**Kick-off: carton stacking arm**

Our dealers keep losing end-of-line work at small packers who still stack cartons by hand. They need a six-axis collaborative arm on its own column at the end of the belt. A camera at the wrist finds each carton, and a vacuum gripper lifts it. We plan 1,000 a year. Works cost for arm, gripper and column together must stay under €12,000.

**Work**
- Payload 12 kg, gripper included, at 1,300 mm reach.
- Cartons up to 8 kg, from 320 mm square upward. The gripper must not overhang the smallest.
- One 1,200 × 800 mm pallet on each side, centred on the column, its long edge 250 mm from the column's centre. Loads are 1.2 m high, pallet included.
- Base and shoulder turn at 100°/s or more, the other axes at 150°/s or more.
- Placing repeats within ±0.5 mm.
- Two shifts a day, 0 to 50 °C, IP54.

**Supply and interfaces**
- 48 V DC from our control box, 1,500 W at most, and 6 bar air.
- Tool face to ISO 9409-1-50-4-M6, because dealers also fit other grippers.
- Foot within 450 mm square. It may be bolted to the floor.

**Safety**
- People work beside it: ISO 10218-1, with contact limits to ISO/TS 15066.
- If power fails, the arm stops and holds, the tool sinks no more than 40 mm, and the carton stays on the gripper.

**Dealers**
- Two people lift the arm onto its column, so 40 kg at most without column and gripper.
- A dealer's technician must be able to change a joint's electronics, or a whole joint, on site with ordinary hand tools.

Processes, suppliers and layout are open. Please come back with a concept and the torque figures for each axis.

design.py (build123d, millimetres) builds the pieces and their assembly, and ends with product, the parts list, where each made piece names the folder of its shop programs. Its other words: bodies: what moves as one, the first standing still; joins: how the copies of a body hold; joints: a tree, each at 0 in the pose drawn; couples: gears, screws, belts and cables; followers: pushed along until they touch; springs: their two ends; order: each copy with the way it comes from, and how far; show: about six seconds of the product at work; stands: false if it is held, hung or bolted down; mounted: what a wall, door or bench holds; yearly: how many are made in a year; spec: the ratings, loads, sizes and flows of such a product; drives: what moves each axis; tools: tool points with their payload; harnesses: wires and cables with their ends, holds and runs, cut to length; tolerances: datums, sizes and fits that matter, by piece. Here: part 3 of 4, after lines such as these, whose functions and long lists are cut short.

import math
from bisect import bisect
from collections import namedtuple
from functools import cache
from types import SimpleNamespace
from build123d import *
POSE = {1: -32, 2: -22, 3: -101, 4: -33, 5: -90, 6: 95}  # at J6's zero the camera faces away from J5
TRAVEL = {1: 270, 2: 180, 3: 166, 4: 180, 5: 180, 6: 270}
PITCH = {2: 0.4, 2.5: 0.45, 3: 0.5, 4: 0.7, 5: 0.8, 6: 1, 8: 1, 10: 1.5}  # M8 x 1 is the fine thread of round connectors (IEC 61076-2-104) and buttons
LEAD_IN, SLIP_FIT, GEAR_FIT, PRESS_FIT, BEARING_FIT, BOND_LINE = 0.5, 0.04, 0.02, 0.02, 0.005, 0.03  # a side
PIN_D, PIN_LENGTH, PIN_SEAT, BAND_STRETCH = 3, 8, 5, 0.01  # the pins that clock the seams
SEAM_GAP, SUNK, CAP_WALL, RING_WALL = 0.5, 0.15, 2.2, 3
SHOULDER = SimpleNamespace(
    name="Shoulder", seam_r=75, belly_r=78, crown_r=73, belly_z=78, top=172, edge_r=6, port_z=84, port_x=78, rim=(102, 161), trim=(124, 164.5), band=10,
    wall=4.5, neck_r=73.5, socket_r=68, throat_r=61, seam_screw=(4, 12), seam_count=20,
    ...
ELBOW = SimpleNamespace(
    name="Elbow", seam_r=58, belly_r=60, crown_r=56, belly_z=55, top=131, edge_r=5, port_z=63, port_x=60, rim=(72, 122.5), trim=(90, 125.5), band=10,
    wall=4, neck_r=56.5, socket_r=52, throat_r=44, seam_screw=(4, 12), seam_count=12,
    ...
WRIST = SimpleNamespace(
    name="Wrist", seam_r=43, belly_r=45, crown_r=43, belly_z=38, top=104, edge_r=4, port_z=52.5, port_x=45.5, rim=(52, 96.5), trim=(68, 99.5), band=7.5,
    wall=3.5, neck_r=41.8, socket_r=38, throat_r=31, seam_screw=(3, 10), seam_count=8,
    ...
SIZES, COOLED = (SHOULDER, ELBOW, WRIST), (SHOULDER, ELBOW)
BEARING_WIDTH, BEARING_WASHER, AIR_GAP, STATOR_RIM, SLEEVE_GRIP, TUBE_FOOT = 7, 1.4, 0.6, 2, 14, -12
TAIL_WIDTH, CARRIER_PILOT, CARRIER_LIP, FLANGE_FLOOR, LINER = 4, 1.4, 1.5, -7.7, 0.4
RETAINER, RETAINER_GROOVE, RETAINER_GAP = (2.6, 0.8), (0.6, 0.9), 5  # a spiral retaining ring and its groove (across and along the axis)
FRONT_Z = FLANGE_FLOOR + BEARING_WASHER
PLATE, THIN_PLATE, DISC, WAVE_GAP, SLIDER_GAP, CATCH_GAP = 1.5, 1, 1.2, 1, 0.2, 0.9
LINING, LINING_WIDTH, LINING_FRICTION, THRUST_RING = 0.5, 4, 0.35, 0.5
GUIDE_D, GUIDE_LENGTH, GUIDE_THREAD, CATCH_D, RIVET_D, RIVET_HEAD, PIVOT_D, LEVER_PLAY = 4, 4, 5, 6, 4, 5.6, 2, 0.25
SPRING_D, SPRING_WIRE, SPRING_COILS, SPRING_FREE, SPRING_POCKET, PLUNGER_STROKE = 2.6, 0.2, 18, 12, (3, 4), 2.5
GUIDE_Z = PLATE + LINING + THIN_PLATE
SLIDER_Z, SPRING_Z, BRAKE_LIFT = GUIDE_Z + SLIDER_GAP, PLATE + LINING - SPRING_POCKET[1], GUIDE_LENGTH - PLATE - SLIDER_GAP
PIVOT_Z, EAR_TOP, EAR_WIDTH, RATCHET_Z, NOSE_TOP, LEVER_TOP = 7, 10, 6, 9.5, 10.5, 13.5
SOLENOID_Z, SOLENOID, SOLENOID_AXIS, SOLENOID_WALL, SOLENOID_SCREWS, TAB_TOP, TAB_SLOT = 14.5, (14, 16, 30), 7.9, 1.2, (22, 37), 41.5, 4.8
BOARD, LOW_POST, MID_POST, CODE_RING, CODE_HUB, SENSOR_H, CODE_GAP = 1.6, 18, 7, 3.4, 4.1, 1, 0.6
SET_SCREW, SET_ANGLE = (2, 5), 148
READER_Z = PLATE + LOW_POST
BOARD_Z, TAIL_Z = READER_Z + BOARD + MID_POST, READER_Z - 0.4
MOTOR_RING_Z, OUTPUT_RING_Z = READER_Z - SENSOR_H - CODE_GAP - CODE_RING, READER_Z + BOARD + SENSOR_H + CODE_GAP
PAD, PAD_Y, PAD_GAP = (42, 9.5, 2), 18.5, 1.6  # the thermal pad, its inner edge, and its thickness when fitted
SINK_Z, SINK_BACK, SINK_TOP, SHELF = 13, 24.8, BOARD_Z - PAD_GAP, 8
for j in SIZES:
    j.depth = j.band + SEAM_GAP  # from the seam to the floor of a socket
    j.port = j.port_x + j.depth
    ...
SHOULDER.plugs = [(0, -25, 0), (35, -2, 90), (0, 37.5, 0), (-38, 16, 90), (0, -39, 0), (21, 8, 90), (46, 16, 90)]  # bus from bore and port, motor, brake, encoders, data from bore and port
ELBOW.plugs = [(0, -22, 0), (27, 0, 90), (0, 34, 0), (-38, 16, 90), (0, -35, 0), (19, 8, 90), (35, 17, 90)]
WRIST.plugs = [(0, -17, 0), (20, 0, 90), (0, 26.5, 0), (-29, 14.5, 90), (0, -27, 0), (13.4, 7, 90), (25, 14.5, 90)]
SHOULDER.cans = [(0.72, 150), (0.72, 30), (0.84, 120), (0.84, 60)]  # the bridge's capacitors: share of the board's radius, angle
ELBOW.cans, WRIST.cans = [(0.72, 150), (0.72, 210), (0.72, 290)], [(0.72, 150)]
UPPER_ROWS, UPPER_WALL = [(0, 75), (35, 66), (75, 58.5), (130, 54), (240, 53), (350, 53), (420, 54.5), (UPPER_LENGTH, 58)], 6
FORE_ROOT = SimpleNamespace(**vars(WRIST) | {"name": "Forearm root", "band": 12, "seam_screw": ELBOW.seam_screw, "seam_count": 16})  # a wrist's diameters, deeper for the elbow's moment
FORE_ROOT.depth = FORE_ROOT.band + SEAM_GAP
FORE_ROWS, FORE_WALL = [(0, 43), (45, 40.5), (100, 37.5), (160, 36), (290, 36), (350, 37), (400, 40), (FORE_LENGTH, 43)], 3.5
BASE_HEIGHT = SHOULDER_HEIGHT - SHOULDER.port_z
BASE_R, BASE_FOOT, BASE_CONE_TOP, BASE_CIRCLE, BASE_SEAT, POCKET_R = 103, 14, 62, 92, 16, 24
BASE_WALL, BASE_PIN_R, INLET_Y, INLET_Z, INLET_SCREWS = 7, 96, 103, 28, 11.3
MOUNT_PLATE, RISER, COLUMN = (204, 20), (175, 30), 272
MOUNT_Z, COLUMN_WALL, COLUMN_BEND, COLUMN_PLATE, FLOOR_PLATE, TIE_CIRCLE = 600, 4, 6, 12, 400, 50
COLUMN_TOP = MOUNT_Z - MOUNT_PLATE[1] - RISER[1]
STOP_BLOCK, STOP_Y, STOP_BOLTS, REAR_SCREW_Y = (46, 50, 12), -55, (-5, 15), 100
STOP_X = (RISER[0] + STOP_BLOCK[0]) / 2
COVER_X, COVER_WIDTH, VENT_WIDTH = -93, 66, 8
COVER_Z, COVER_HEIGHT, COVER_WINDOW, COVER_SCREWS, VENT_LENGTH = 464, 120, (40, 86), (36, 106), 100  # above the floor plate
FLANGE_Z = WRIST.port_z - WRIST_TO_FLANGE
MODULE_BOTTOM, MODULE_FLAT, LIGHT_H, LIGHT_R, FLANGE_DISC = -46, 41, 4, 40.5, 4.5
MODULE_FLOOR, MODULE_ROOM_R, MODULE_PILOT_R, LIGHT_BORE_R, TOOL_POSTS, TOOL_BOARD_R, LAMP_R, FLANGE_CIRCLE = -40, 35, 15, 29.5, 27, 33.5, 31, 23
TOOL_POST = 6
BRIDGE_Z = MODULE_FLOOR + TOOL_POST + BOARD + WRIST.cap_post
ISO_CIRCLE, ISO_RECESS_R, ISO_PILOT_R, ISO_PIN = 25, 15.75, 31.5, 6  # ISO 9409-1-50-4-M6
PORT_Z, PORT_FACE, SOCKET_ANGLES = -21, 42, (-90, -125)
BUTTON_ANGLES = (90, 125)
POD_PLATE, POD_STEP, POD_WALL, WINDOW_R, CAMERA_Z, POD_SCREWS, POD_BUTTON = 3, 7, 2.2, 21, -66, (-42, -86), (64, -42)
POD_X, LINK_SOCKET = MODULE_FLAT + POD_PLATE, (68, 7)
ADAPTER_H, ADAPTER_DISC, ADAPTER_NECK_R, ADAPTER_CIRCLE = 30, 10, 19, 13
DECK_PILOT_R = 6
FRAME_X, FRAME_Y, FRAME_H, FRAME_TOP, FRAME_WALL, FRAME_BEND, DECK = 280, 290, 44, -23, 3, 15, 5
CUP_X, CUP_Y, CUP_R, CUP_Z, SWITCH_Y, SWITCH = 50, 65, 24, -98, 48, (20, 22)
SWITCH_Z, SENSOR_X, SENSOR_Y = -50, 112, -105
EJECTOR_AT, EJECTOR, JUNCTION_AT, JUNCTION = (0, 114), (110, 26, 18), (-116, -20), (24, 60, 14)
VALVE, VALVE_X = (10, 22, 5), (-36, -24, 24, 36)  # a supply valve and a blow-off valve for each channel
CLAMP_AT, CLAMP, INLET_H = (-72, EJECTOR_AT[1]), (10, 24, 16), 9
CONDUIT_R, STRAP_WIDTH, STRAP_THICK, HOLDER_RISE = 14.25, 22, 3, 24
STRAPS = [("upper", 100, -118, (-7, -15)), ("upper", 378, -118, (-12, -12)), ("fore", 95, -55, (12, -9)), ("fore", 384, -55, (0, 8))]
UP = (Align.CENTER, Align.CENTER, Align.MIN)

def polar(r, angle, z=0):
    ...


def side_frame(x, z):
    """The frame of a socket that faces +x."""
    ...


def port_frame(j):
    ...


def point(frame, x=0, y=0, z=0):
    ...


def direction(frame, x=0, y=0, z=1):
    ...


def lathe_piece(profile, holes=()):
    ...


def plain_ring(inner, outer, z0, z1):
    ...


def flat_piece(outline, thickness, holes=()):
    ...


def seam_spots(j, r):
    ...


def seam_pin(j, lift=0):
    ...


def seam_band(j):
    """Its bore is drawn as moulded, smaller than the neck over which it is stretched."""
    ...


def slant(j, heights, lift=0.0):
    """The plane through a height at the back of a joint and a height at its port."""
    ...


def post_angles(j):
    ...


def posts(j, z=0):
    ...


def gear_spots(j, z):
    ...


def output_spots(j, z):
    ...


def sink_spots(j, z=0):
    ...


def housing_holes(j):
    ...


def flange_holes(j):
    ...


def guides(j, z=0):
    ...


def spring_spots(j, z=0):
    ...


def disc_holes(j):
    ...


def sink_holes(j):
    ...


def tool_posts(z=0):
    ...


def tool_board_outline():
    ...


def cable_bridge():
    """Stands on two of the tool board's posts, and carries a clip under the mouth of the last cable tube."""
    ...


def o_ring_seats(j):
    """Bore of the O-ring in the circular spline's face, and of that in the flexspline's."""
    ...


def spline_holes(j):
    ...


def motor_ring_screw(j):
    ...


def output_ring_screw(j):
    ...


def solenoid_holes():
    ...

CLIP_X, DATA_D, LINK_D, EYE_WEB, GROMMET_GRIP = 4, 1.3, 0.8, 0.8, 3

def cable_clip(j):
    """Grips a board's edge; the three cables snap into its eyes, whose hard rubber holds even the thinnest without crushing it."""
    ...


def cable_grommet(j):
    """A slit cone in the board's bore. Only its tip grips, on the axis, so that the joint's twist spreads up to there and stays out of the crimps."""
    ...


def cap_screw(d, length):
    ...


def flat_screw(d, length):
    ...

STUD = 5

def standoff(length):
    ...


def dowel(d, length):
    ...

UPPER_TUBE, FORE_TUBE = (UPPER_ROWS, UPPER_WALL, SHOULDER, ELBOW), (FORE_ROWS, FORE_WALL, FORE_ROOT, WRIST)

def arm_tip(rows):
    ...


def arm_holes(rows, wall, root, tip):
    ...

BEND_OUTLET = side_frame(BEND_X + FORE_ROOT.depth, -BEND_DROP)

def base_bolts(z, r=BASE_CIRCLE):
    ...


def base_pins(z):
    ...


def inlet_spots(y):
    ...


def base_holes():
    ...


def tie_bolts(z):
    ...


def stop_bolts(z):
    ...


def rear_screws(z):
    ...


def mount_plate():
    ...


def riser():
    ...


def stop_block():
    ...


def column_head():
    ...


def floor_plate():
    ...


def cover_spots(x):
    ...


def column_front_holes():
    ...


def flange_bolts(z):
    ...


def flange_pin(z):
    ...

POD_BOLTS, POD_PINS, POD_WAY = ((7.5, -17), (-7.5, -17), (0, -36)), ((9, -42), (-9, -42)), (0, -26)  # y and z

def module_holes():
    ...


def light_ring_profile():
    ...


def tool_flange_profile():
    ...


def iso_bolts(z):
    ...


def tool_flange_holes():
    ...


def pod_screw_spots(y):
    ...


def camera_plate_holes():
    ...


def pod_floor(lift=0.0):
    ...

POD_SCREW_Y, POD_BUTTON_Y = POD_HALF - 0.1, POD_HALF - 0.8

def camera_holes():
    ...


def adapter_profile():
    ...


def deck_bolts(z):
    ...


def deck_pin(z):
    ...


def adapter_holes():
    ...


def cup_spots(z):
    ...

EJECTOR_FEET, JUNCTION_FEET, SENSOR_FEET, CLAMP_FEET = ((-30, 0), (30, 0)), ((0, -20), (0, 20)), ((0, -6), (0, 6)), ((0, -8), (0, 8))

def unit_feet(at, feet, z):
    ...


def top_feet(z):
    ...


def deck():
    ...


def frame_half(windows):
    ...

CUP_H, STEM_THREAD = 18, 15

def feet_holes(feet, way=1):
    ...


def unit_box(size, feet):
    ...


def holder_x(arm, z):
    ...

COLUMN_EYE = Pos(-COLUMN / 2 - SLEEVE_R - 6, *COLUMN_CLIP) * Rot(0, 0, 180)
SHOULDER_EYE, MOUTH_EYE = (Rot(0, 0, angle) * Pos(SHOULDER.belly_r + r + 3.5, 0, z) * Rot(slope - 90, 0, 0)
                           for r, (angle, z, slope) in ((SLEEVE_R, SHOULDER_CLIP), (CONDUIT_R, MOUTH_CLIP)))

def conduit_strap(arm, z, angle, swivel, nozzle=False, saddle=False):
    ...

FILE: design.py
def make_short_standoff():
    return standoff(MID_POST)


def make_standoff():
    return standoff(LOW_POST)


def make_elbow_standoff():
    return standoff(ELBOW.cap_post)


def make_shoulder_standoff():
    return standoff(SHOULDER.cap_post)


def make_wrist_standoff():
    return standoff(WRIST.cap_post)


def make_tool_board_standoff():
    return standoff(TOOL_POST)


def make_board_screw():
    return cap_screw(3, 6)


def make_locating_pin():
    return dowel(PIN_D, PIN_LENGTH)


def make_forearm_root_seam_band():
    return seam_band(FORE_ROOT)


def make_cable_bridge():
    return flat_piece(*cable_bridge())


def make_shoulder_cable_grommet():
    return cable_grommet(SHOULDER)


def make_elbow_cable_grommet():
    return cable_grommet(ELBOW)


def make_wrist_cable_grommet():
    return cable_grommet(WRIST)


def make_cap_screw():
    return cap_screw(3, 6)


def make_large_seam_screw():
    return flat_screw(*ELBOW.seam_screw)


def make_small_seam_screw():
    return flat_screw(*WRIST.seam_screw)


def make_unit_screw():
    return cap_screw(3, 10)


def make_base_bolt():
    return cap_screw(10, 35)


def make_dowel():
    return dowel(6, 12)


def make_base_dowel():
    return dowel(6, 16)


def make_mounting_plate():
    return flat_piece(*mount_plate())


def make_riser():
    return flat_piece(*riser())


def make_tie_bolt():
    return cap_screw(10, 50)


def make_stop_block():
    return flat_piece(*stop_block())


def make_stop_block_screw():
    return cap_screw(6, 20)


def make_column_head_screw():
    return cap_screw(6, 10)


def make_column_head():
    return flat_piece(*column_head())


def make_floor_plate():
    return flat_piece(*floor_plate())


def make_light_ring():
    return lathe_piece(light_ring_profile())


def make_tool_flange():
    return lathe_piece(tool_flange_profile(), tool_flange_holes())


def make_module_screw():
    return cap_screw(4, 12)


def make_tool_board():
    return flat_piece(tool_board_outline(), BOARD)


def make_camera_plate_screw():
    return cap_screw(4, 16)


def make_camera_screw():
    return cap_screw(3, 16)


def make_camera_window():
    return plain_ring(0, WINDOW_R + 2.5, 0, 1.5)


def make_gripper_adapter():
    return lathe_piece(adapter_profile(), adapter_holes())


def make_adapter_screw():
    return cap_screw(6, 20)


def make_gripper_deck():
    return flat_piece(*deck())


def make_deck_screw():
    return cap_screw(5, 16)


def make_gripper_front_frame():
    return frame_half(True)


def make_gripper_rear_frame():
    return frame_half(False)


def make_vacuum_ejector():
    body = unit_box(EJECTOR, EJECTOR_FEET)
    with BuildPart() as unit:
        add(body)
        with Locations(*[(x, 0, EJECTOR[2]) for x in VALVE_X]):
            Box(*VALVE, align=UP)
    return unit.part


def make_junction_box():
    return unit_box(JUNCTION, JUNCTION_FEET)


def make_shoulder_strap():
    return conduit_strap(*STRAPS[0])


def make_upper_arm_strap():
    return conduit_strap(*STRAPS[1])


def make_elbow_strap():
    return conduit_strap(*STRAPS[2], saddle=True)


def make_forearm_strap():
    return conduit_strap(*STRAPS[3], nozzle=True)


def make_large_cable_clip():
    return cable_clip(ELBOW)


def make_small_cable_clip():
    return cable_clip(WRIST)


# ==== Where everything stands. HOUSING[n] and OUTPUT[n] are the frames of the two sides of joint n

JOINT = {1: SHOULDER, 2: SHOULDER, 3: ELBOW, 4: WRIST, 5: WRIST, 6: WRIST}
LINKS = ["base", "shoulder", "upper arm", "forearm", "wrist 1", "wrist 2", "tool"]
HOUSING, OUTPUT = {}, {1: Pos(0, 0, MOUNT_Z + BASE_HEIGHT)}
HOUSING[1] = OUTPUT[1] * Rot(0, 0, 180 + POSE[1])
OUTPUT[2] = HOUSING[1] * port_frame(SHOULDER)
HOUSING[2] = OUTPUT[2] * Rot(0, 0, POSE[2])
UPPER = HOUSING[2] * port_frame(SHOULDER)
HOUSING[3] = UPPER * arm_tip(UPPER_ROWS) * port_frame(ELBOW).inverse()
OUTPUT[3] = HOUSING[3] * Rot(0, 0, 180 + POSE[3])
FORE = OUTPUT[3] * BEND_OUTLET
HOUSING[4] = FORE * arm_tip(FORE_ROWS) * port_frame(WRIST).inverse()
for n in (4, 5, 6):
    if n > 4:
        HOUSING[n] = OUTPUT[n - 1] * port_frame(WRIST).inverse()
    OUTPUT[n] = HOUSING[n] * Rot(0, 0, POSE[n] - 180 * (n == 6))
FLOOR, BASE, MODULE = Location(), Pos(0, 0, MOUNT_Z), OUTPUT[6]
TOOL = MODULE * Pos(0, 0, FLANGE_Z)
BRIDGE_CLIP = MODULE * Pos(CLIP_X, 0, BRIDGE_Z) * Rot(0, 0, 180)
TOOL_PLUG = MODULE * Rot(0, 0, SOCKET_ANGLES[1]) * side_frame(PORT_FACE, PORT_Z) * Rot(0, 0, 130)
STRAP_NAMES = ["Shoulder strap", "Upper arm strap", "Elbow strap", "Forearm strap"]
STRAP_FRAMES = [(UPPER if arm == "upper" else FORE) * Pos(0, 0, z) * Rot(0, 0, angle) for arm, z, angle, _ in STRAPS]

places, pieces, bodies = {}, {}, {link: [] for link in LINKS}
joins, joints, couples, drives, followers, springs, order, parts = [], [], [], [], [], [], [], {}
DARK, CAP_GREY, SILVER, TRIM = "#6b6866 paint", "#64625f plastic", "#c9cbd0 paint", "#d4d5d6 plastic"
ALLOY, STRONG_ALLOY, SHEET = "aluminium 6061-T6", "aluminium 7075-T6", "steel DC01"
CASTING = "aluminium A356"


def placed(name, piece):
    return [place * piece for place in places[name]]


def put(name, place, body):
    places.setdefault(name, []).append(place)
    bodies.setdefault(body, []).append(f"{name}-{len(places[name])}")
    return bodies[body][-1]


def facing(at, way):
    """The place of a screw or socket that goes in along a way."""
    return Plane(at, z_dir=-Vector(way)).location


def screws(name, frame, spots, way, body):
    return [put(name, frame * facing(at, way), body) for at in spots]


def step(copies, frame=None, way=(0, 0, 1), travel=30):
    move = {"from": direction(frame, *way), "travel": round(travel)} if frame is not None else {}
    return {"put": [copies] if isinstance(copies, str) else list(copies), **move}


def group(name, steps):
    order.append({"group": name, "steps": steps})
    return "@" + name


def thread(d, start, end, male=False):
    return {"male": male, "d": d, "pitch": PITCH[d], "from": list(start), "to": list(end)}


def tapped(holes):
    return [thread(h.d, h.at, Vector(h.at) + Vector(h.way) * h.depth) for h in holes if h.kind == "tap"]


def made(name, material, finish, holes=(), like=None, **more):
    folder = (like or name).lower().replace(" ", "_")
    pieces[name] = {"folder": folder, "material": material, "finish": finish, **({"threads": tapped(holes)} if tapped(holes) else {}), **more}


def bought(name, what, material=None, finish=None, grams=None, **more):
    pieces[name] = {"bought": what, **{k: v for k, v in (("material", material), ("finish", finish), ("grams", grams)) if v}, **more}


def family(j):
    return "Small" if j.name == WRIST.name else "Large"


# ---- What each piece is. Screws, nuts and standoffs go in with medium thread lock; those that touch PC-ABS have a nylon patch instead

for j in SIZES:
    n, f = j.name, family(j)
    made(f"{n} housing", CASTING, DARK, housing_holes(j), inside="aluminium")
    made(f"{n} cap", "PC-ABS", CAP_GREY)
    made(f"{n} cap ring", "PC-ABS", TRIM)
    made(f"{n} cap gasket", "foam", "dark grey rubber")  # closed-cell EPDM, self-adhesive on the side of the cap ring
    made(f"{n} seam band", "rubber EPDM", "#d4d5d6 rubber")
    made(f"{n} output flange", STRONG_ALLOY, "aluminium", flange_holes(j))
    made(f"{n} bearing carrier", ALLOY, "aluminium")
    made(f"{n} cable tube", ALLOY, "aluminium")
    made(f"{n} motor shaft", "steel C45", "bright steel")
    made(f"{n} brake preload plate", SHEET, "blackened steel")
    made(f"{n} drive board", "FR4", "green")
    made(f"{f} brake disc", ALLOY, "anodised aluminium", disc_holes(j))
    made(f"{f} brake lever", SHEET, "zinc steel")
    for part in ("friction ring", "thrust ring", "sliding plate", "ratchet"):
        made(f"{f} brake {part}", "spring steel", "blackened steel")
    gear = f"strain wave reducer, high-torque hollow unit {j.gear}, {j.ratio - 1} to 1, {j.rated} N m, peak {j.peak} N m, permissible average {j.average} N m, with crossed roller bearing"
    bought(f"{n} output bearing", gear, "bearing steel", "grey steel", round(0.31 * j.gear_grams))
    bought(f"{n} flexspline", gear, "alloy steel", "blackened steel", round(0.08 * j.gear_grams))
    bought(f"{n} circular spline", gear, "bearing steel", "bright steel", round(0.44 * j.gear_grams), threads=tapped(spline_holes(j)))
    bought(f"{n} wave generator", gear, "alloy steel", "bright steel", round(0.17 * j.gear_grams))
    motor = f"frameless torque motor {2 * j.stator_r:g} x {j.stack}, bore {2 * j.rotor_bore_r}, {j.motor_nm} N m, 48 V, {j.motor_rpm} rpm"
    bought(f"{n} stator", motor, "laminated silicon steel", "steel", j.motor_grams[0])
    bought(f"{n} windings", motor, "copper, potted", "copper", j.motor_grams[1])
    bought(f"{n} rotor", motor, "steel ring with neodymium magnets", "nickel", j.motor_grams[2])
    for side in ("outer", "inner"):
        bought(f"{n} bearing {side} ring", f"sealed ball bearing {j.bearing}-2RS, {2 * j.input_r:g} x {2 * j.bearing_r:g} x {BEARING_WIDTH}", "bearing steel", "bright steel", round(0.9 * j.input_r))
    for part, bore in zip(("output", "carrier"), o_ring_seats(j)):
        bought(f"{n} {part} O-ring", f"ORING {bore:g}x{j.cord}")
    bought(f"{n} lip seal", f"radial shaft seal {2 * j.lip_r} x {2 * j.gear_r} x {j.lip_h}", "rubber NBR", "black rubber", round(j.lip_r / 5))  # a slim section, made to order
    bought(f"{n} encoder reader", f"dual magnetic encoder reader {2 * j.post_circle}, absolute 19 bit and 17 bit, SPI, 3.3 V", "FR4", "#1c3f78 plastic", round(j.post_circle / 3.5))
    bought(f"{f} motor encoder ring", f"magnetic encoder ring on a set-screw hub, bore {2 * j.shaft_r:g}, 17 bit", "stainless steel 430", "blackened steel", round(0.9 * j.shaft_r),
           threads=tapped([motor_ring_screw(j)]))
    bought(f"{f} output encoder ring", f"magnetic encoder ring on a set-screw hub, bore {2 * j.tube_r:g}, absolute 19 bit", "stainless steel 430", "blackened steel", round(j.shaft_r),
           threads=tapped([output_ring_screw(j)]))
    bought(f"{n} wave spring", f"wave spring washer {2 * j.hub_r + 0.8:g} x {2 * j.hub_r + 8.8:g}, free height 3.5, {j.brake_newtons} N at {WAVE_GAP}", "spring steel", "blackened steel", 4, flexible=True)
    bought(f"{n} bearing washer", f"wave spring washer for bearing {j.bearing}, free height 3.1, {4 * j.bearing_r:g} N at {BEARING_WASHER}", "spring steel", "bright steel", 2)
    bought(f"{n} retaining ring", f"spiral retaining ring for a {2 * j.bearing_r:g} mm bore, {RETAINER[1]} thick", "spring steel", "blackened steel", round(j.bearing_r / 10, 1), flexible=True)
    bought(f"{n} tube liner", f"thin-wall PTFE sleeve {2 * j.tube_bore_r:g} x {LINER}, flanged and slit", "PTFE", "white plastic", round(j.tube_bore_r * j.top / 230, 1), flexible=True)
    bought(f"{f} circlip", f"shaft circlip DIN 471 {2 * j.shaft_r:g} x {j.clip[1]}", "spring steel", "blackened steel", 2, flexible=True)
    for side in ("outer", "inner"):
        bought(f"{f} tail bearing {side} ring", f"sealed ball bearing {j.tail_bearing}-2RS, {2 * j.tube_r:g} x {2 * j.tail_r:g} x {TAIL_WIDTH}", "bearing steel", "bright steel", round(j.tube_r / 4, 1))
    bought(f"{f} brake lining", f"friction lining ring {2 * j.lining_r - LINING_WIDTH:g} x {2 * j.lining_r + LINING_WIDTH:g} x {LINING}, friction {LINING_FRICTION} dry on steel", "phenolic laminate", "#5a4632 plastic", 0.6)
    bought(f"{n} cable grommet", f"slit cone grommet, {j.grommet_h} high, for a {2 * j.tube_r + 2:g} mm hole and cables of {j.bore_bundle}, {DATA_D} and {LINK_D} mm", "rubber EPDM", "black rubber",
           round(j.tube_r * j.grommet_h / 46, 1))
    bought(f"{f} cable clip", f"edge clip for three cables, {j.bundle}, {DATA_D} and {LINK_D} mm, 90 Shore A", "rubber NBR", "black rubber", 0.5)
    bought(f"{n} gear screw", "ISO4762 M{}x{}".format(*j.gear_screw))
    bought(f"{n} output screw", "ISO4762 M{}x{}".format(*j.out_screw))
    bought(f"{f} seam screw", "ISO10642 M{}x{}".format(*j.seam_screw))

for j in COOLED:
    made(f"{j.name} heat bridge", ALLOY, "aluminium")
for name, j in (("Upper arm root band", SHOULDER), ("Upper arm tip band", ELBOW), ("Forearm tip band", WRIST)):
    made(name, "rubber EPDM", "#6b6866 rubber", like=f"{j.name} seam band")
made("Forearm root seam band", "rubber EPDM", "#d4d5d6 rubber")
made("Cable bridge", "aluminium 5052-H32", "aluminium")
made("Brake spring", "stainless steel 304", "stainless steel")
made("Brake catch pin", "alloy steel 42CrMo4", "bright steel", set=True)
made("Upper arm", CASTING, DARK, arm_holes(*UPPER_TUBE), inside="aluminium")
made("Forearm", CASTING, DARK, arm_holes(*FORE_TUBE), inside="aluminium")
made("Elbow bend", CASTING, SILVER)
made("Base", CASTING, SILVER, base_holes())
made("Mounting plate", ALLOY, "aluminium", mount_plate()[2])
made("Riser", ALLOY, "aluminium")
made("Stop block", ALLOY, "aluminium")
made("Column head", "mild steel S235", "#8a8788 paint", column_head()[2])
made("Column half", "mild steel S235", "#8a8788 paint")
made("Column front", "mild steel S235", "#8a8788 paint", column_front_holes())
made("Column cover", SHEET, "#3c3b3c paint")
made("Floor plate", "mild steel S235", "#8a8788 paint")
made("End module", ALLOY, "anodised aluminium", module_holes())
made("Tool flange", ALLOY, "anodised aluminium", tool_flange_holes())
made("Camera plate", ALLOY, "anodised aluminium", camera_plate_holes())
made("Light ring", "PC", "frosted clear plastic")
made("Camera cover", "PC-ABS", "#c9cbd0 plastic")
made("Tool board", "FR4", "green")
made("Gripper adapter", ALLOY, "aluminium", adapter_holes())
made("Gripper deck", "aluminium 5052-H32", "#1c1b1c paint", deck()[2])
made("Gripper front frame", "aluminium 5052-H32", "#1c1b1c paint")
made("Gripper rear frame", "aluminium 5052-H32", "#1c1b1c paint")

for name, size in {"Solenoid screw": "M3x3", "Board screw": "M3x6", "Unit screw": "M3x10", "Camera screw": "M3x16", "Heat bridge screw": "M3x16", "Module screw": "M4x12",
                   "Camera plate screw": "M4x16", "Deck screw": "M5x16", "Adapter screw": "M6x20", "Tie bolt": "M10x50"}.items():
    bought(name, f"ISO4762 {size}")
for name, size in {"Stop block screw": "M6x20", "Column head screw": "M6x10", "Base bolt": "M10x35"}.items():
    bought(name, f"ISO4762 {size}", finish="zinc steel")
bought("Cap screw", "sealing socket cap screw M3 x 6, with an O-ring let in under its head", "stainless steel", "blackened steel", 0.7, threads=[thread(3, (0, 0, 0), (0, 0, -6), True)])
bought("Ring set screw", "ISO4026 M{}x{}".format(*SET_SCREW))
for name, size in {"Dowel": "6x12", "Base dowel": "6x16", "Locating pin": f"{PIN_D}x{PIN_LENGTH}"}.items():
    bought(name, f"ISO2338 {size}")
for name, length in {"Short standoff": MID_POST, "Standoff": LOW_POST, "Tool board standoff": TOOL_POST,
                     "Wrist standoff": WRIST.cap_post, "Elbow standoff": ELBOW.cap_post, "Shoulder standoff": SHOULDER.cap_post}.items():
    bought(name, f"hexagon standoff M3 x {length}, male and female", "steel", "zinc steel", round(0.16 * length, 1),
           threads=[thread(3, (0, 0, 0), (0, 0, -STUD), True), thread(3, (0, 0, length), (0, 0, max(1, length - 6)))])
bought("Stem nut", "ISO4032 M10")
bought("Pivot pin", "grooved pin 2 x 4, round head, steel, ISO 8746", "mild steel", "zinc steel", 0.15)
bought("Guide pin", f"low-head shoulder screw {GUIDE_D} x {GUIDE_LENGTH}, M3", "alloy steel", "blackened steel", 1.1, threads=[thread(3, (0, 0, 0), (0, 0, -GUIDE_THREAD), True)])
# The board regulates the solenoid's current from its 12 V rail, so the force doesn't fall as the coil warms (7.2 ohms cold, 10.3 at 130 C). It pulls in at 0.83 A
#   for 0.2 s: 2.6 N at 2.3 mm, against 0.76 N of the springs. It is held at 0.42 A, a quarter of the power: 2 N against 1.15 N. The moving parts weigh 0.3 N.
SOLENOID_NAME = "push solenoid with plain plunger, push cap and no spring, 6 V, 5 W, class F, frame 30 x 16 x 14, holds 8 N"
bought("Solenoid", SOLENOID_NAME, "zinc steel", "zinc steel", 24.4, threads=tapped(solenoid_holes()))
bought("Plunger", SOLENOID_NAME, "steel", "bright steel", 4.6)
bought("Thermal pad", "thermal pad {} x {} x {}, insulating silicone putty, 6 W/m K, adhesive on one side".format(*PAD), "silicone", "#7f93b2 rubber", 2.5)
bought("Supply socket", "M23 hybrid flange socket, 48 V: 6 power contacts of 20 A for 2.5 mm2, earth bonded to the shell, 2 signal contacts, a screened insert for a pair of 100 ohms", "brass", "nickel", 55)
bought("Tool socket", "M8 panel socket, A-coded, 24 V 1.5 A", "brass", "nickel", 5, threads=[thread(8, (0, 0, 0), (0, 0, -8), True)])
bought("Tool plug", "M8 angled plug, 8 pins", "TPU", "black plastic", 6)
bought("Button", "sealed push button M8, 24 V 50 mA", "stainless steel", "stainless steel", 4, threads=[thread(8, (0, 0, 0), (0, 0, -8), True)])
bought("Camera button", "sealed push button 8 mm, bonded in, 24 V 50 mA", "stainless steel", "stainless steel", 4)
bought("Camera", "colour camera 5 MP, autofocus, single-pair Ethernet, with LED ring light, 24 V 4.5 W", "aluminium", "black plastic", 95, threads=tapped(camera_holes()))
bought("Forearm cable clip", f"adhesive clip for three cables, {WRIST.bundle}, {DATA_D} and {LINK_D} mm, 90 Shore A", "rubber NBR", "black rubber", 3.5)
bought("Cable bush", "cable grommet bush 11 x 17", "PA6", "black plastic", 0.5)
bought("Camera window", "glass disc 47 x 1.5", "glass", "clear", 6.5)
bought("Cup stem", "suction cup stem M10 with push-in elbow for 4 mm hose", "brass", "nickel", 28, threads=[thread(10, (0, 0, 0), (0, 0, -STEM_THREAD), True)])
bought("Suction cup", "bellows suction cup 48 mm, 1.5 folds, 60 N", "silicone", "#b5a014 rubber", 12)

bought("Vacuum ejector", "compact vacuum ejector with normally open supply valves, non-return valves and normally closed blow-off valves, 2 channels, 24 V 4 W, 6 bar", "aluminium", "black plastic", 150,
       threads=tapped(feet_holes(EJECTOR_FEET)))
bought("Gripper hose clamp", "block clamp for 8 mm hose, with two M3 inserts", "PA6", "black plastic", 5, threads=tapped(feet_holes(CLAMP_FEET)))
bought("Junction box", "sensor junction box, 5 ports, 24 V", "PBT-GF30", "black plastic", 35, threads=tapped(feet_holes(JUNCTION_FEET)))
bought("Vacuum switch", "digital vacuum switch with display and panel clip, 24 V", "PBT-GF30", "white plastic", 25)
bought("Carton sensor", "photoelectric proximity sensor, 24 V", "stainless steel", "stainless steel", 35, threads=tapped(feet_holes(SENSOR_FEET, -1)))
for name, size in (("Column", 11), ("Shoulder", 11), ("Upper arm", 21)):
    bought(f"{name} hose clip", f"self-adhesive conduit clip NW{size}", "PA6", "black plastic", round(size / 3))
for name, kind, (arm, z, *_) in zip(STRAP_NAMES, ("holder", "holder", "saddle", "holder"), STRAPS):
    bought(name, f"conduit {kind} NW21 on a hook-and-loop strap for {2 * (holder_x(arm, z) - HOLDER_RISE)} mm", "TPU", "black plastic", 45)


# ---- One joint module, built aside

def build_brake(n, frame, body, wheel):
    """Drawn released: the solenoid holds the lever, and with it the catch pin, down."""
    # The clutch slips at 387, 177 or 50 N m of the joint, give or take 15%: over the held load of 280, 134 or 25, and under the gear's peak
    j, f = JOINT[n], family(JOINT[n])
    clutch, slider, lever_body, plunger_body = (f"J{n} brake {part}" for part in ("clutch", "plate", "lever", "plunger"))
    plate = put(f"{j.name} brake preload plate", frame, body)
    linings = [put(f"{f} brake lining", frame * Pos(0, 0, z), body) for z in (-LINING, PLATE)]
    thrust, wave = (put(name, frame * Pos(0, 0, -LINING - THRUST_RING), clutch) for name in (f"{f} brake thrust ring", f"{j.name} wave spring"))
    disc = put(f"{f} brake disc", frame, clutch)
    friction = put(f"{f} brake friction ring", frame * Pos(0, 0, PLATE + LINING), clutch)
    coils = [put("Brake spring", frame * Pos(at), clutch) for at in spring_spots(j, SPRING_Z)]
    pins = [put("Guide pin", frame * Pos(at), clutch) for at in guides(j, GUIDE_Z)]
    sliding = put(f"{f} brake sliding plate", frame * Pos(0, 0, SLIDER_Z), slider)
    catch = put("Brake catch pin", frame * Pos(j.catch_r, 0, SLIDER_Z), slider)
    lever = put(f"{f} brake lever", frame * Rot(0, 0, 90), lever_body)
    pivots = [put("Pivot pin", frame * facing((side * (j.ear + THIN_PLATE + 2 * LEVER_PLAY), -j.pivot, PIVOT_Z), (-side, 0, 0)), body) for side in (1, -1)]
    solenoid, plunger = (put(name, frame * Pos(j.push_x, 0, SOLENOID_Z), on) for name, on in (("Solenoid", body), ("Plunger", plunger_body)))
    fixing = screws("Solenoid screw", frame, [(j.push_x - SOLENOID_AXIS - PLATE, 0, z) for z in SOLENOID_SCREWS], (1, 0, 0), body)
    joins.extend([[catch, sliding, "stake"], *([pin, plate, "press"] for pin in pivots), *([lining, plate, "glue"] for lining in linings)])
    swing = round(math.degrees(PLUNGER_STROKE / j.pivot), 1)
    joints.extend([
        {"name": clutch, "type": "hinge", "on": body, "moves": clutch, "at": point(frame), "axis": direction(frame), "holds_by": [thrust, linings[0]]},
        {"name": slider, "type": "slide", "on": clutch, "moves": slider, "at": point(frame, 0, 0, SLIDER_Z), "axis": direction(frame), "range": [0, BRAKE_LIFT]},
        {"name": lever_body, "type": "hinge", "on": body, "moves": lever_body, "at": point(frame, 0, -j.pivot, PIVOT_Z), "axis": direction(frame, 1, 0, 0), "range": [0, swing]},
        {"name": plunger_body, "type": "slide", "on": body, "moves": plunger_body, "at": point(frame, j.push_x, 0, SOLENOID_Z), "axis": direction(frame), "range": [0, PLUNGER_STROKE]}])
    followers.extend([{"joint": lever_body, "between": [lever, plunger], "toward": 1}, {"joint": slider, "between": [sliding, lever], "toward": 1}])
    springs.extend({"copy": coil, "from": [clutch, point(frame, x, y, SPRING_Z)], "to": [slider, point(frame, x, y, SLIDER_Z)]} for coil, (x, y, _) in zip(coils, spring_spots(j)))
    parts[n].solenoid = solenoid
    lined = group(f"J{n} lined plate", [step(plate), step(linings[0], frame, (0, 0, -1), 5), step(linings[1], frame, travel=45)])
    return group(f"J{n} brake", [
        step(disc), step(wave, frame, travel=6), step(thrust, frame, travel=6), step(lined, frame, travel=8), step(friction, frame, travel=45), step(coils, frame, travel=45),
        step(group(f"J{n} catch", [step(sliding), step(catch, frame, travel=10)]), frame, travel=45), step(pins, frame, travel=50), step(wheel, frame, travel=45), step(lever, frame, travel=45),  # the ratchet's teeth wouldn't pass lever and solenoid later
        step(pivots[0], frame, (1, 0, 0), 8), step(pivots[1], frame, (-1, 0, 0), 8), step([solenoid, plunger], frame, travel=35), step(fixing, frame, (-1, 0, 0), 10)])


def build_heat_bridge(n, frame, body):
    """The shoulder's board loses 7.6 W at 16 A. It then stays at about 80 C, with the housing at 65 C in air of 50; a thermistor by the transistors guards it."""
    j = JOINT[n]
    bridge, soft = put(f"{j.name} heat bridge", frame, body), put("Thermal pad", frame * Pos(0, PAD_Y, SINK_TOP), body)
    fixing = screws("Heat bridge screw", frame, sink_spots(j, SINK_BACK - sink_holes(j)[0].bore[1]), (0, 0, -1), body)
    joins.append([soft, bridge, "glue"])
    return [step(copies, frame, travel=60) for copies in (bridge, fixing, soft)]


def clocking_pin(j, frame, spigot, body):
    """The step that presses a pin into the end of a spigot."""
    pin = put("Locating pin", frame * Pos(seam_pin(j, PIN_SEAT - PIN_LENGTH)), body)
    joins.append([pin, spigot, "press"])
    return step(pin, frame, (0, 0, -1), 12)


def build_joint(n):
    j, h, o, name, f = JOINT[n], HOUSING[n], OUTPUT[n], JOINT[n].name, family(JOINT[n])
    case, out = (LINKS[n], LINKS[n - 1]) if n < 3 else (LINKS[n - 1], LINKS[n])
    spin, top, down = f"J{n} rotor", h * Pos(0, 0, j.posts_z), (0, 0, -1)
    p = parts[n] = SimpleNamespace(case=case, out=out, top=top)
    p.housing, carrier, race_ring, flex, seal, stack, p.coils = (put(f"{name} {part}", h, case) for part in ("housing", "bearing carrier", "output bearing", "flexspline", "lip seal", "stator", "windings"))
    spline, p.flange, p.tube, liner = (put(f"{name} {part}", o, out) for part in ("circular spline", "output flange", "cable tube", "tube liner"))
    flats, ring_frame, side = Rot(0, 0, SET_ANGLE - 90), top * Rot(0, 0, SET_ANGLE), polar(1, SET_ANGLE)
    wave, shaft, magnets = (put(f"{name} {part}", h * flats, spin) for part in ("wave generator", "motor shaft", "rotor"))
    front, rear = ([put(f"{name} bearing outer ring", h * Pos(0, 0, z), on), put(f"{name} bearing inner ring", h * Pos(0, 0, z), spin)] for z, on in ((FRONT_Z, out), (j.bearing_z, case)))
    washer, retainer = put(f"{name} bearing washer", h * Pos(0, 0, FLANGE_FLOOR), out), put(f"{name} retaining ring", h * Pos(0, 0, j.bearing_z), case)
    front_seal, rear_seal = put(f"{name} output O-ring", o * Pos(0, 0, 0.4 * j.cord), out), put(f"{name} carrier O-ring", h * Pos(0, 0, j.gear_h - 0.4 * j.cord), case)
    gear_screws = screws(f"{name} gear screw", h, gear_spots(j, j.spline_h + 1), (0, 0, 1), case)
    out_screws = screws(f"{name} output screw", o, output_spots(j, j.out_screw[0] + 0.2 - j.depth), (0, 0, 1), out)
    tail = [put(f"{f} tail bearing {ring_name} ring", top * Pos(0, 0, TAIL_Z), on) for ring_name, on in (("outer", case), ("inner", out))]
    wheel, clip = put(f"{f} brake ratchet", top * flats * Pos(0, 0, RATCHET_Z), spin), put(f"{f} circlip", top * flats * Pos(0, 0, RATCHET_Z + PLATE), spin)
    fast, slow = put(f"{f} motor encoder ring", ring_frame * Pos(0, 0, MOTOR_RING_Z), spin), put(f"{f} output encoder ring", ring_frame * Pos(0, 0, OUTPUT_RING_Z), out)
    set_screws = [put("Ring set screw", ring_frame * facing((r + SET_SCREW[1], 0, z + hole.at[2]), hole.way), on)
                  for r, z, hole, on in ((j.flat, MOTOR_RING_Z, motor_ring_screw(j), spin), (j.tube_r, OUTPUT_RING_Z, output_ring_screw(j), out))]
    p.reader, p.board = put(f"{name} encoder reader", top * Pos(0, 0, READER_Z), case), put(f"{name} drive board", top * Pos(0, 0, BOARD_Z), case)
    p.clip, p.grommet = put(f"{f} cable clip", top * Pos(j.notch_x, 0, BOARD_Z), case), put(f"{name} cable grommet", top * Pos(0, 0, BOARD_Z), case)
    low, middle, p.posts = ([put(post, top * Pos(at), case) for at in posts(j, z)]
                            for post, z in (("Standoff", PLATE), ("Short standoff", READER_Z + BOARD), (f"{name} standoff", BOARD_Z + BOARD)))
    joins.extend([[stack, p.housing, "glue"], [magnets, shaft, "glue"], [shaft, wave, "press"], [p.tube, p.flange, "press"], [seal, p.housing, "press"],
                  [front[1], wave, "press"], [rear[1], wave, "press"], [tail[0], p.reader, "press"], [clip, shaft, "snap"], [p.clip, p.board, "clamp"], [p.grommet, p.board, "snap"],
                  [retainer, carrier, "snap"], [liner, p.tube, "snap"]])
    joints.extend([{"name": f"J{n}", "type": "hinge", "on": LINKS[n - 1], "moves": LINKS[n], "at": point(h), "axis": direction(h), "range": [-TRAVEL[n] - POSE[n], TRAVEL[n] - POSE[n]]},
                   {"name": spin, "type": "hinge", "on": case, "moves": spin, "at": point(h), "axis": direction(h)}])
    couples.append({"follows": spin, "drive": f"J{n}", "ratio": -j.ratio if n < 3 else j.ratio, "between": [wave, flex if n < 3 else spline], "unit": True})
    # Rated is the gear's figure for 10,000 hours at 2000 rpm. Level at full reach with 12 kg, J2 holds 280 and J3 134 N m: within the gears'
    #   permissible average of 281 and 140, and within the 290 and 139 that motor and drive give without end through a gear of 75% efficiency.
    drives.append({"joint": f"J{n}", "by": [stack, magnets], "rated": j.rated, "peak": j.peak, "speed": j.speed, "brake": True})
    # The motor shaft is pressed on at the bench, with the wave generator's bare end on the anvil; later the housing's bore guides the rotor into the stator
    rotor_set = group(f"J{n} rotor set", [step(shaft), step(magnets, h, down, 50)])
    carrier_set = group(f"J{n} carrier set", [step(carrier), step(rear, h, down, 15), step(retainer, h, down, 8)])
    gear = group(f"J{n} gear", [step([race_ring, flex, spline, wave]), step(rear_seal, h), step(carrier_set, h), step(rotor_set, h), step(front, h, down, 12), step(front_seal, h, down, 12)])
    output = group(f"J{n} output", [step(p.flange), step(washer, h, travel=20), step(p.tube, h, travel=25), step(liner, h, down, j.top), clocking_pin(j, o, p.flange, out)])
    reader = group(f"J{n} reader", [step(p.reader), step(tail, h, travel=8)])
    brake, p.drive = build_brake(n, top, case, wheel), group(f"J{n} drive", [step(p.board), step(p.clip, h, (1, 0, 0), 6)])
    return group(f"J{n} module", [
        step(p.housing), step([stack, p.coils], h, down, j.posts_z), step(gear, h, down, j.posts_z + READER_Z), step(gear_screws, h, down, j.seat + 25), step(seal, h, down, 20),
        step(output, h, down, j.top), step(out_screws, h, down), step(brake, h, travel=80), step(low, h, travel=80),
        step(clip, h, travel=65), step(fast, h, travel=65), step(reader, h, travel=60), step(slow, h, travel=60), step(set_screws, h, side, 12), step(middle, h, travel=60),
        *(build_heat_bridge(n, top, case) if j in COOLED else ()), step(p.drive, h, travel=50), step(p.posts, h, travel=50)])


def build_arm(name, tube, frame):
    rows, _, root, tip = tube
    arm = put(name, frame, name.lower())
    steps = [step(arm), clocking_pin(root, frame, arm, name.lower()), clocking_pin(tip, frame * arm_tip(rows), arm, name.lower())]
    if tube is FORE_TUBE:
        clip = put("Forearm cable clip", frame, "forearm")
        joins.append([clip, arm, "glue"])
        steps.append({"put": [clip], "path": [direction(frame, 20, 0, 0), direction(frame, 0, 0, -110)]})
    return group(f"{name} with pins", steps)


def join_links(what, j, frame, body, band=None, way=1):
    """Pushes a spigot and its socket together on a film of flange sealant, screws them and stretches the band over the heads."""
    order.append(step(what, frame, (0, 0, way), 20))
    for at, inward in seam_spots(j, j.neck_r - SUNK):
        order.append(step(screws(f"{family(j)} seam screw", frame, [at], inward, body), frame, -Vector(inward), 16))
    band = put(band or f"{j.name} seam band", frame, body)
    order.append({"put": [band], "in_place": "opened"})
    return band


def close_joint(n):
    j, h, case = JOINT[n], HOUSING[n], parts[n].case
    gasket, crescent, lid = put(f"{j.name} cap gasket", h * slant(j, j.rim).location, case), put(f"{j.name} cap ring", h, case), put(f"{j.name} cap", h, case)
    joins.extend([[crescent, lid, "glue"], [gasket, crescent, "glue"]])
    order.append(step(parts[n].grommet, h, travel=12))
    order.append(step(group(f"J{n} cap", [step(lid), step(crescent, h, (0, 0, -1), 10), step(gasket, h, (0, 0, -1), 10)]), h, travel=80))
    order.append(step(screws("Cap screw", h, posts(j, j.cap_seat + 2), (0, 0, -1), case), h, travel=12))


def build_column():
    rear, front = (Pos(0, 0, COLUMN_PLATE) * Rot(0, 0, a) for a in (90, -90))
    halves = [put("Column half", rear, "base"), put("Column front", front, "base")]
    foot, head = put("Floor plate", FLOOR, "base"), put("Column head", Pos(0, 0, COLUMN_TOP - COLUMN_PLATE), "base")
    joins.extend([[*halves, "weld"], *([half, end, "weld"] for half in halves for end in (foot, head))])  # MIG
    plate = put("Mounting plate", Pos(0, 0, MOUNT_Z - MOUNT_PLATE[1]), "base")
    pins = [put("Base dowel", Pos(at), "base") for at in base_pins(MOUNT_Z - 10)]
    joins.extend([pin, plate, "press"] for pin in pins)
    blocks = [put("Stop block", Pos(side * STOP_X, STOP_Y, COLUMN_TOP) * Rot(0, 0, 90 - 90 * side), "base") for side in (1, -1)]
    base = group("base", [step(put("Base", BASE, "base")), step(put("Supply socket", BASE * Pos(0, INLET_Y, INLET_Z) * Rot(-90, 0, 0), "base"), FLOOR, (0, 1, 0), 20),
                          step(screws("Unit screw", BASE, inlet_spots(INLET_Y + 3), (0, -1, 0), "base"), FLOOR, (0, 1, 0), 30)])
    order.extend([step(foot), *(step(copies, FLOOR, travel=travel) for copies, travel in (
        (halves[0], 10), (halves[1], COLUMN_TOP), (head, 10), (put("Riser", Pos(0, 0, COLUMN_TOP), "base"), 10), (blocks, 35),
        (screws("Stop block screw", FLOOR, stop_bolts(COLUMN_TOP + STOP_BLOCK[2]), (0, 0, -1), "base"), 45),
        (screws("Column head screw", FLOOR, rear_screws(COLUMN_TOP), (0, 0, -1), "base"), 45), (plate, 10),
        (screws("Tie bolt", FLOOR, tie_bolts(MOUNT_Z - 11), (0, 0, -1), "base"), 65), (pins, 15), (base, 15), (screws("Base bolt", BASE, base_bolts(BASE_SEAT), (0, 0, -1), "base"), 100)))])
    order.extend(step(copies, front, (1, 0, 0), 10) for copies in (put("Column cover", front * Pos(COLUMN / 2, COVER_X, COVER_Z) * Plane.YZ.location, "base"),
                                                                  screws("Board screw", front, cover_spots(COLUMN / 2 + PLATE), (-1, 0, 0), "base")))


def build_end_module():
    """The module, and the steps that shut the camera's cover once its link is plugged in."""
    m, body, out, down = MODULE, "tool", (1, 0, 0), (0, 0, -1)
    plate, cover, window = put("Camera plate", m, body), put("Camera cover", m, body), put("Camera window", m * pod_floor(POD_WALL), body)
    flange, flange_dowel = put("Tool flange", m, body), put("Dowel", m * Pos(flange_pin(MODULE_BOTTOM - 7)), body)
    pod_pins = screws("Locating pin", m, [(MODULE_FLAT + PIN_SEAT, y, z) for y, z in POD_PINS], out, body)
    bridge, clip, deck_top = put("Cable bridge", m * Pos(0, 0, BRIDGE_Z), body), put("Small cable clip", BRIDGE_CLIP, body), MODULE_FLOOR + TOOL_POST + BOARD
    joins.extend([[flange_dowel, flange, "press"], [clip, bridge, "clamp"], *([pin, plate, "press"] for pin in pod_pins)])
    steps = [step(put("End module", m, body)), step(put("Light ring", m * Pos(0, 0, MODULE_BOTTOM - LIGHT_H), body), m, down, 5),
             step(group("tool flange", [step(flange), step(flange_dowel, m, travel=12)]), m, down, 12), step(screws("Module screw", m, flange_bolts(MODULE_FLOOR), down, body), m, travel=55),
             step([put("Tool board standoff", m * Pos(at), body) for at in tool_posts(MODULE_FLOOR)], m, travel=50),
             step(put("Tool board", m * Pos(0, 0, deck_top - BOARD), body), m, travel=40), step(screws("Board screw", m, tool_posts(deck_top)[1:2], down, body), m, travel=40),
             step([put("Wrist standoff", m * Pos(at), body) for at in tool_posts(deck_top)[::2]], m, travel=40)]
    for name, angles in (("Tool socket", SOCKET_ANGLES), ("Button", BUTTON_ANGLES)):
        steps += [step(screws(name, m, [polar(PORT_FACE, a, PORT_Z)], polar(-1, a), body), m, polar(1, a), 12) for a in angles]
    button = put("Camera button", m * facing((POD_BUTTON[0], -POD_BUTTON_Y, POD_BUTTON[1]), (0, 1, 0)), body)
    bush = put("Cable bush", m * facing((POD_X + POD_STEP, *POD_WAY), (-1, 0, 0)), body)
    joins.extend([[window, cover, "glue"], [button, cover, "glue"], ["Light ring-1", "Tool flange-1", "glue"], ["Light ring-1", "End module-1", "glue"],  # these bonds also seal
                  [bush, plate, "press"]])
    camera = group("camera", [step(plate), step(pod_pins, m, (-1, 0, 0), 10), step(bush, m, out, 20), step(put("Camera", m, body), m, out, 10),
                              step(screws("Camera screw", m, [(MODULE_FLAT, y, CAMERA_Z) for y in (-9, 9)], out, body), m, (-1, 0, 0), 20)])
    # The cover's lap on its plate and the bush round the leads are closed with sealant, which is not drawn
    pod = group("pod", [step(cover), {"put": [window], "path": [direction(m, 0, 0, 4), direction(m, -70, 0, 0)]}, step(button, m, (0, -1, 0), 12)])
    steps += [step(camera, m, out, 15), step(screws("Camera plate screw", m, [(POD_X + POD_STEP, y, z) for y, z in POD_BOLTS], (-1, 0, 0), body), m, out, 20)]
    closing = [step(pod, m, out, 65), *(step(screws("Small seam screw", m, [at], way, body), m, -Vector(way), 14) for at, way in pod_screw_spots(POD_SCREW_Y))]
    steps += [step(group("cable bridge", [step(bridge), step(clip, m, (-1, 0, 0), 6)]), m, travel=20),
              step(screws("Board screw", m, tool_posts(BRIDGE_Z + BOARD)[::2], down, body), m, travel=25)]
    return group("end module", steps), closing


def build_gripper():
    t, body, up, down, under = TOOL, "tool", (0, 0, 1), (0, 0, -1), -ADAPTER_H - DECK
    adapter, pin, plate = put("Gripper adapter", t, body), put("Dowel", t * Pos(ISO_CIRCLE, 0, -6), body), put("Gripper deck", t * Pos(0, 0, under), body)
    front, rear = (put(f"Gripper {side} frame", t * Pos(0, 0, FRAME_TOP - FRAME_H) * Rot(0, 0, a), body) for side, a in (("front", 0), ("rear", 180)))
    stems = [put("Cup stem", t * Pos(at) * Rot(0, 0, a), body) for at, a in zip(cup_spots(-ADAPTER_H), STEM_ANGLES)]
    cups = [put("Suction cup", t * Pos(at), body) for at in cup_spots(CUP_Z)]
    nuts = screws("Stem nut", t, cup_spots(under), up, body)
    switches = [put("Vacuum switch", t * Pos(FRAME_X / 2, y, SWITCH_Z), body) for y in (SWITCH_Y, -SWITCH_Y)]
    units = [put("Vacuum ejector", t * Pos(*EJECTOR_AT, -ADAPTER_H), body), put("Junction box", t * Pos(*JUNCTION_AT, -ADAPTER_H), body),
             put("Gripper hose clamp", t * Pos(*CLAMP_AT, -ADAPTER_H), body)]
    sensors = [put("Carton sensor", t * Pos(x, SENSOR_Y, under), body) for x in (SENSOR_X, -SENSOR_X)]
    plug, deck_dowel = put("Tool plug", TOOL_PLUG, body), put("Dowel", t * Pos(deck_pin(under)), body)
    joins.extend([[front, plate, "weld"], [rear, plate, "weld"], [front, rear, "weld"],  # TIG
                  [plug, "Tool socket-2", "press"],  # held by its coupling screw
                  [pin, adapter, "press"], [deck_dowel, adapter, "press"], *([cup, stem, "snap"] for cup, stem in zip(cups, stems)), *([switch, front, "snap"] for switch in switches)])
    tray = group("gripper", [
        step(plate), step(front, t, (1, 0, 0), 150), step(rear, t, (-1, 0, 0), 150), step(stems, t, travel=70), step(nuts, t, down, 65), step(cups, t, down, 15),
        step(switches, t, (1, 0, 0)), step(units, t, travel=15),
        step(screws("Unit screw", t, top_feet(under), up, body), t, down, 15), step(sensors, t, down, 40),
        step(screws("Unit screw", t, [at for x in (SENSOR_X, -SENSOR_X) for at in unit_feet((x, SENSOR_Y), SENSOR_FEET, -ADAPTER_H)], down, body), t, travel=15)])
    hub = group("adapter", [step(adapter), step(pin, t, travel=10), step(deck_dowel, t, down, 12)])
    order.extend([step(hub, t, down, 10), step(screws("Adapter screw", t, iso_bolts(-ADAPTER_DISC), up, body), t, down, 45), step(tray, t, down, 50),
                  step(screws("Deck screw", t, deck_bolts(under), up, body), t, down, 20), step(plug, MODULE, polar(1, SOCKET_ANGLES[1]), 10)])


STEM_ANGLES = (90, 125, 90, 55)
modules = {n: build_joint(n) for n in JOINT}
end_module, close_camera = build_end_module()
build_column()
for what, j, frame, body, owner, band, way in (
        (modules[1], SHOULDER, OUTPUT[1], "base", "Base-1", None, 1),
        (modules[2], SHOULDER, OUTPUT[2], "shoulder", parts[1].housing, None, 1),
        (build_arm("Upper arm", UPPER_TUBE, UPPER), SHOULDER, UPPER, "upper arm", parts[2].housing, "Upper arm root band", 1),
        (modules[3], ELBOW, HOUSING[3] * port_frame(ELBOW), "upper arm", parts[3].housing, "Upper arm tip band", -1),
        (put("Elbow bend", OUTPUT[3], "forearm"), ELBOW, OUTPUT[3], "forearm", "Elbow bend-1", None, -1),
        (build_arm("Forearm", FORE_TUBE, FORE), FORE_ROOT, FORE, "forearm", "Elbow bend-1", None, 1),
        (modules[4], WRIST, HOUSING[4] * port_frame(WRIST), "forearm", parts[4].housing, "Forearm tip band", -1),
        (modules[5], WRIST, OUTPUT[4], "wrist 1", parts[5].housing, None, -1),
        (modules[6], WRIST, OUTPUT[5], "wrist 2", parts[6].housing, None, -1),
        (end_module, WRIST, MODULE, "tool", "End module-1", None, -1)):
    joins.append([join_links(what, j, frame, body, band, way), owner, "press"])
order.extend(close_camera)
for n in JOINT:
    close_joint(n)
build_gripper()
for name, frame, (arm, *_) in zip(STRAP_NAMES, STRAP_FRAMES, STRAPS):
    order.append({"put": [put(name, frame, "upper arm" if arm == "upper" else "forearm")], "in_place": "wound"})
    joins.append([f"{name}-1", "Upper arm-1" if arm == "upper" else "Forearm-1", "tie"])  # closed by hook and loop
for name, frame, eye, body, seat in (("Column hose clip", COLUMN_EYE, COLUMN_EYE, "base", "Column half-1"), ("Shoulder hose clip", HOUSING[1], HOUSING[1] * SHOULDER_EYE, "shoulder", parts[1].housing),
                                     ("Upper arm hose clip", HOUSING[2], HOUSING[2] * MOUTH_EYE, "upper arm", parts[2].housing)):
    order.append(step(put(name, frame, body), eye, (1, 0, 0), 10))
    joins.append([f"{name}-1", seat, "glue"])


# ---- Fits that are held closer than ISO 2768-mK

def held_close(face, *fits, **more):
    return {"general": "ISO 2768-mK", "datums": [list(face), list(fits[0][0])], "features": [{"at": list(at), "size": size, "ra": 1.6, **more} for at, size in fits]}


def seam_fit(j, frame, size):
    """A socket's bore (H) or a spigot (h)."""
    return point(frame, *polar(j.socket_r - SLIP_FIT * size.islower(), 180, -j.depth / 2)), size


def seam_face(j, frame):
    return point(frame, *polar(j.socket_r - 1.5, 180, -j.depth))


tolerances = {
    "Tool flange": held_close((0, ISO_CIRCLE, FLANGE_Z), ((ISO_RECESS_R, 0, FLANGE_Z + 3), "H7"), ((ISO_CIRCLE, 0, FLANGE_Z + 3), "H7"), (flange_pin(MODULE_BOTTOM - 3), "H7"),
                              ((MODULE_PILOT_R - SLIP_FIT, 0, MODULE_BOTTOM + 1), "h7"), position=0.03),
    "Gripper adapter": held_close((0, ISO_CIRCLE, 0), ((ISO_RECESS_R - SLIP_FIT, 0, 2), "h7"), ((ISO_CIRCLE, 0, -3), "H7"), (deck_pin(3 - ADAPTER_H), "H7"),
                                  ((DECK_PILOT_R - GEAR_FIT, 0, -ADAPTER_H - 2), "h7"), position=0.03),
    "End module": held_close(seam_face(WRIST, FLOOR), seam_fit(WRIST, FLOOR, "H7"), ((MODULE_PILOT_R, 0, MODULE_BOTTOM + 3), "H7"), (flange_pin(MODULE_BOTTOM + 3), "H7"),
                             *(((MODULE_FLAT - 2, y, z), "H7") for y, z in POD_PINS), position=0.03),
    "Camera plate": held_close((MODULE_FLAT, 0, CAMERA_Z), *(((MODULE_FLAT + 2, y, z), "H7") for y, z in POD_PINS), position=0.03),
    "Base": held_close(polar(BASE_PIN_R, -90), *((at, "H7") for at in base_pins(4)), seam_fit(SHOULDER, Pos(0, 0, BASE_HEIGHT), "H7"), position=0.04),
    "Mounting plate": held_close((0, 0, MOUNT_PLATE[1]), *((at, "H7") for at in base_pins(MOUNT_PLATE[1] - 4)), position=0.04),
    "Elbow bend": held_close(seam_face(ELBOW, FLOOR), seam_fit(ELBOW, FLOOR, "H7"), seam_fit(FORE_ROOT, BEND_OUTLET, "H7"))}
for name, (rows, _, root, tip) in (("Upper arm", UPPER_TUBE), ("Forearm", FORE_TUBE)):
    tolerances[name] = held_close(seam_face(root, FLOOR), seam_fit(root, FLOOR, "h7"), seam_fit(tip, arm_tip(rows), "h7"))
for j in SIZES:
    tolerances |= {
        f"{j.name} housing": held_close((j.gear_r - 2, 0, j.seat), ((j.gear_r, 0, j.gear_h), "H7"), seam_fit(j, port_frame(j), "H7"), ((j.stator_r + BOND_LINE, 0, j.stack_z + 2), "H8")),
        f"{j.name} output flange": held_close((j.bearing_r + 2, 0, 0), ((j.spline_r, 0, 2), "H6"), ((j.race_r, 0, -3), "H6"), ((j.tube_r, 0, -10), "H6"), seam_fit(j, FLOOR, "h7")),
        f"{j.name} bearing carrier": held_close((j.gear_r - 2, 0, j.gear_h), ((j.pilot_r - BEARING_FIT, 0, j.gear_h - 0.5), "h6"), ((j.race_r, 0, j.bearing_z + 3), "H6")),
        f"{j.name} cable tube": held_close((j.tube_r - 0.4, 0, TUBE_FOOT), ((j.tube_r + PRESS_FIT, 0, -10), "js6"), ((j.tube_r - BEARING_FIT, 0, j.posts_z + TAIL_Z + 2), "h6")),
        f"{j.name} motor shaft": held_close((j.input_r + 1, 0, j.bearing_z + BEARING_WIDTH), ((j.input_r - PRESS_FIT, 0, j.seat + 4), "H6"),
                                            ((j.rotor_bore_r - BOND_LINE, 0, j.stack_z + j.stack), "h7"), ((j.shaft_r, 0, j.posts_z + MOTOR_RING_Z + 1), "h7"))}


def held_level(name, band, *faces):
    tolerances[name]["features"] += [{"at": list(at), "place": band} for at in faces]


def socket_faces(j, frame):
    """A socket's floor and its end face."""
    return seam_face(j, frame), point(frame, *polar(j.neck_r - 1.5, 180, -SEAM_GAP))


# At their worst these lengths take 0.23 from the 0.5 of a turning seam, and 0.16 from the 1.2 under the ratchet and the 0.7 over the shaft's end
for j in SIZES:
    held_level(f"{j.name} housing", 0.05, (1.2 - j.seam_r, 0, 0), *socket_faces(j, port_frame(j)), *(polar(j.post_circle + 2.7, a, j.posts_z) for a in post_angles(j)),
               *((x, y + 3, z) for x, y, z in sink_spots(j, j.posts_z + SINK_Z)))
    held_level(f"{j.name} bearing carrier", 0.03, (j.spline_r, 0, j.seat), (j.bearing_r - 0.7, 0, j.seat - CARRIER_LIP), (j.groove_r - 0.3, 0, j.bearing_z - RETAINER_GROOVE[1]))
    held_level(f"{j.name} output flange", 0.05, seam_face(j, FLOOR), (j.bearing_r - 2, 0, FLANGE_FLOOR))
    held_level(f"{j.name} motor shaft", 0.05, (j.shaft_r + 0.6, 0, j.posts_z + RATCHET_Z), (j.shaft_r - 1.2, 0, j.posts_z + MOTOR_RING_Z + CODE_RING))
held_level("Base", 0.05, *socket_faces(SHOULDER, Pos(0, 0, BASE_HEIGHT)))
for name, j in (("Elbow bend", ELBOW), ("End module", WRIST)):
    held_level(name, 0.05, socket_faces(j, FLOOR)[1])


# 48 V, 32 A: from the control box and its 32 A breaker on three pairs of wires, each wire on a contact of its own: 2.5 mm2 to the supply socket, then AWG16 from
#   board to board, on Mega-Fit (3 x 20 A) at the shoulder's boards and on JST VH (3 x 10 A, for 16 A) at the elbow's. Its 8 A slow fuse guards the thinner wires
#   on JST XH (3 x 3 A) to the wrists and the tool. The earth core and the cable's screens end on the socket's shell, which is screwed to bare metal of the base.
# The stop button, its two-channel contactors and the braking shunt are in the box. It stops in category 1 (IEC 60204-1): the drives ramp down, then the rail
#   is cut and the springs set all six brakes. If the rail fails in motion, each drive sees it on BUS_SENSE, brakes its motor, lives on the energy that this
#   returns, and lets its solenoid go under 300 rpm. Without power the ejector sucks and doesn't blow off, so the cups keep their carton.
# 12 V, 1 A on each drive board (LM5164): gate drivers, and the brake solenoid on J4, through a pulsed low-side switch with a shunt.
# 3.3 V on each board (AP63203): controller, bus transceiver, current amplifiers, and both encoders on J5.
# Each motor: a three-phase bridge on J3 of its board. Shoulder: 0.2 N m/A, 16 A without end and 25 A peak, on three JST VH contacts a phase (30 A). Elbow: 0.16 N m/A, 11.5 and 17 A,
#   on two JST VH contacts a phase (20 A). Wrist: 0.16 N m/A, 2.7 and 5.8 A, on two JST XH contacts a phase (6 A).
#   Polymer hybrid capacitors carry each bridge's ripple: 47 uF for 1.7 A each at shoulder and elbow, 22 uF for 1.55 A at the wrists.
# Data: the CAN FD pair from J6 or J7 of each board to the next. The camera's Ethernet has a screened pair of its own, in one length from the supply socket, which touches no board.
# 24 V, 1.7 A on the tool board (TPS54360): the M8 sockets on J2 and J3, 0.75 A each behind a 1.1 A resettable fuse, and the camera with its light on J8.
#   The first socket serves the gripper: DI0 and DI1 the vacuum switches, DI2 both carton sensors, DO0 and DO1 shut the ejector's supply valves,
#   and DO2 blows off the channels that are shut, which lets the carton go.
# The three buttons: inputs J4 to J6 of the tool board.

harnesses = []
SIGNAL_COLOURS, DATA_COLOURS = ["red", "black", "yellow", "green", "blue", "white", "grey", "brown"], ["yellow", "green"]
PHASE_COLOURS = {"U": "red", "V": "white", "W": "black"}


def end(copy, by, frame, at, out, row=None, **more):
    return {"on": copy, "by": by, "at": point(frame, *at), "out": direction(frame, *out), **({"row": direction(frame, *row)} if row else {}), **more}


def plug(board, number, **more):
    return {"board": board, "ref": f"J{number}", **more}


def way(frame, *spots):
    return [point(frame, *spot) for spot in spots]


def hold(copy, frame, at, along=(0, 0, 1)):
    return {"by": copy, "at": point(frame, *at), "along": direction(frame, *along)}


def taped(copy, frame, at, along):
    return {**hold("tape", frame, at, along), "on": copy}
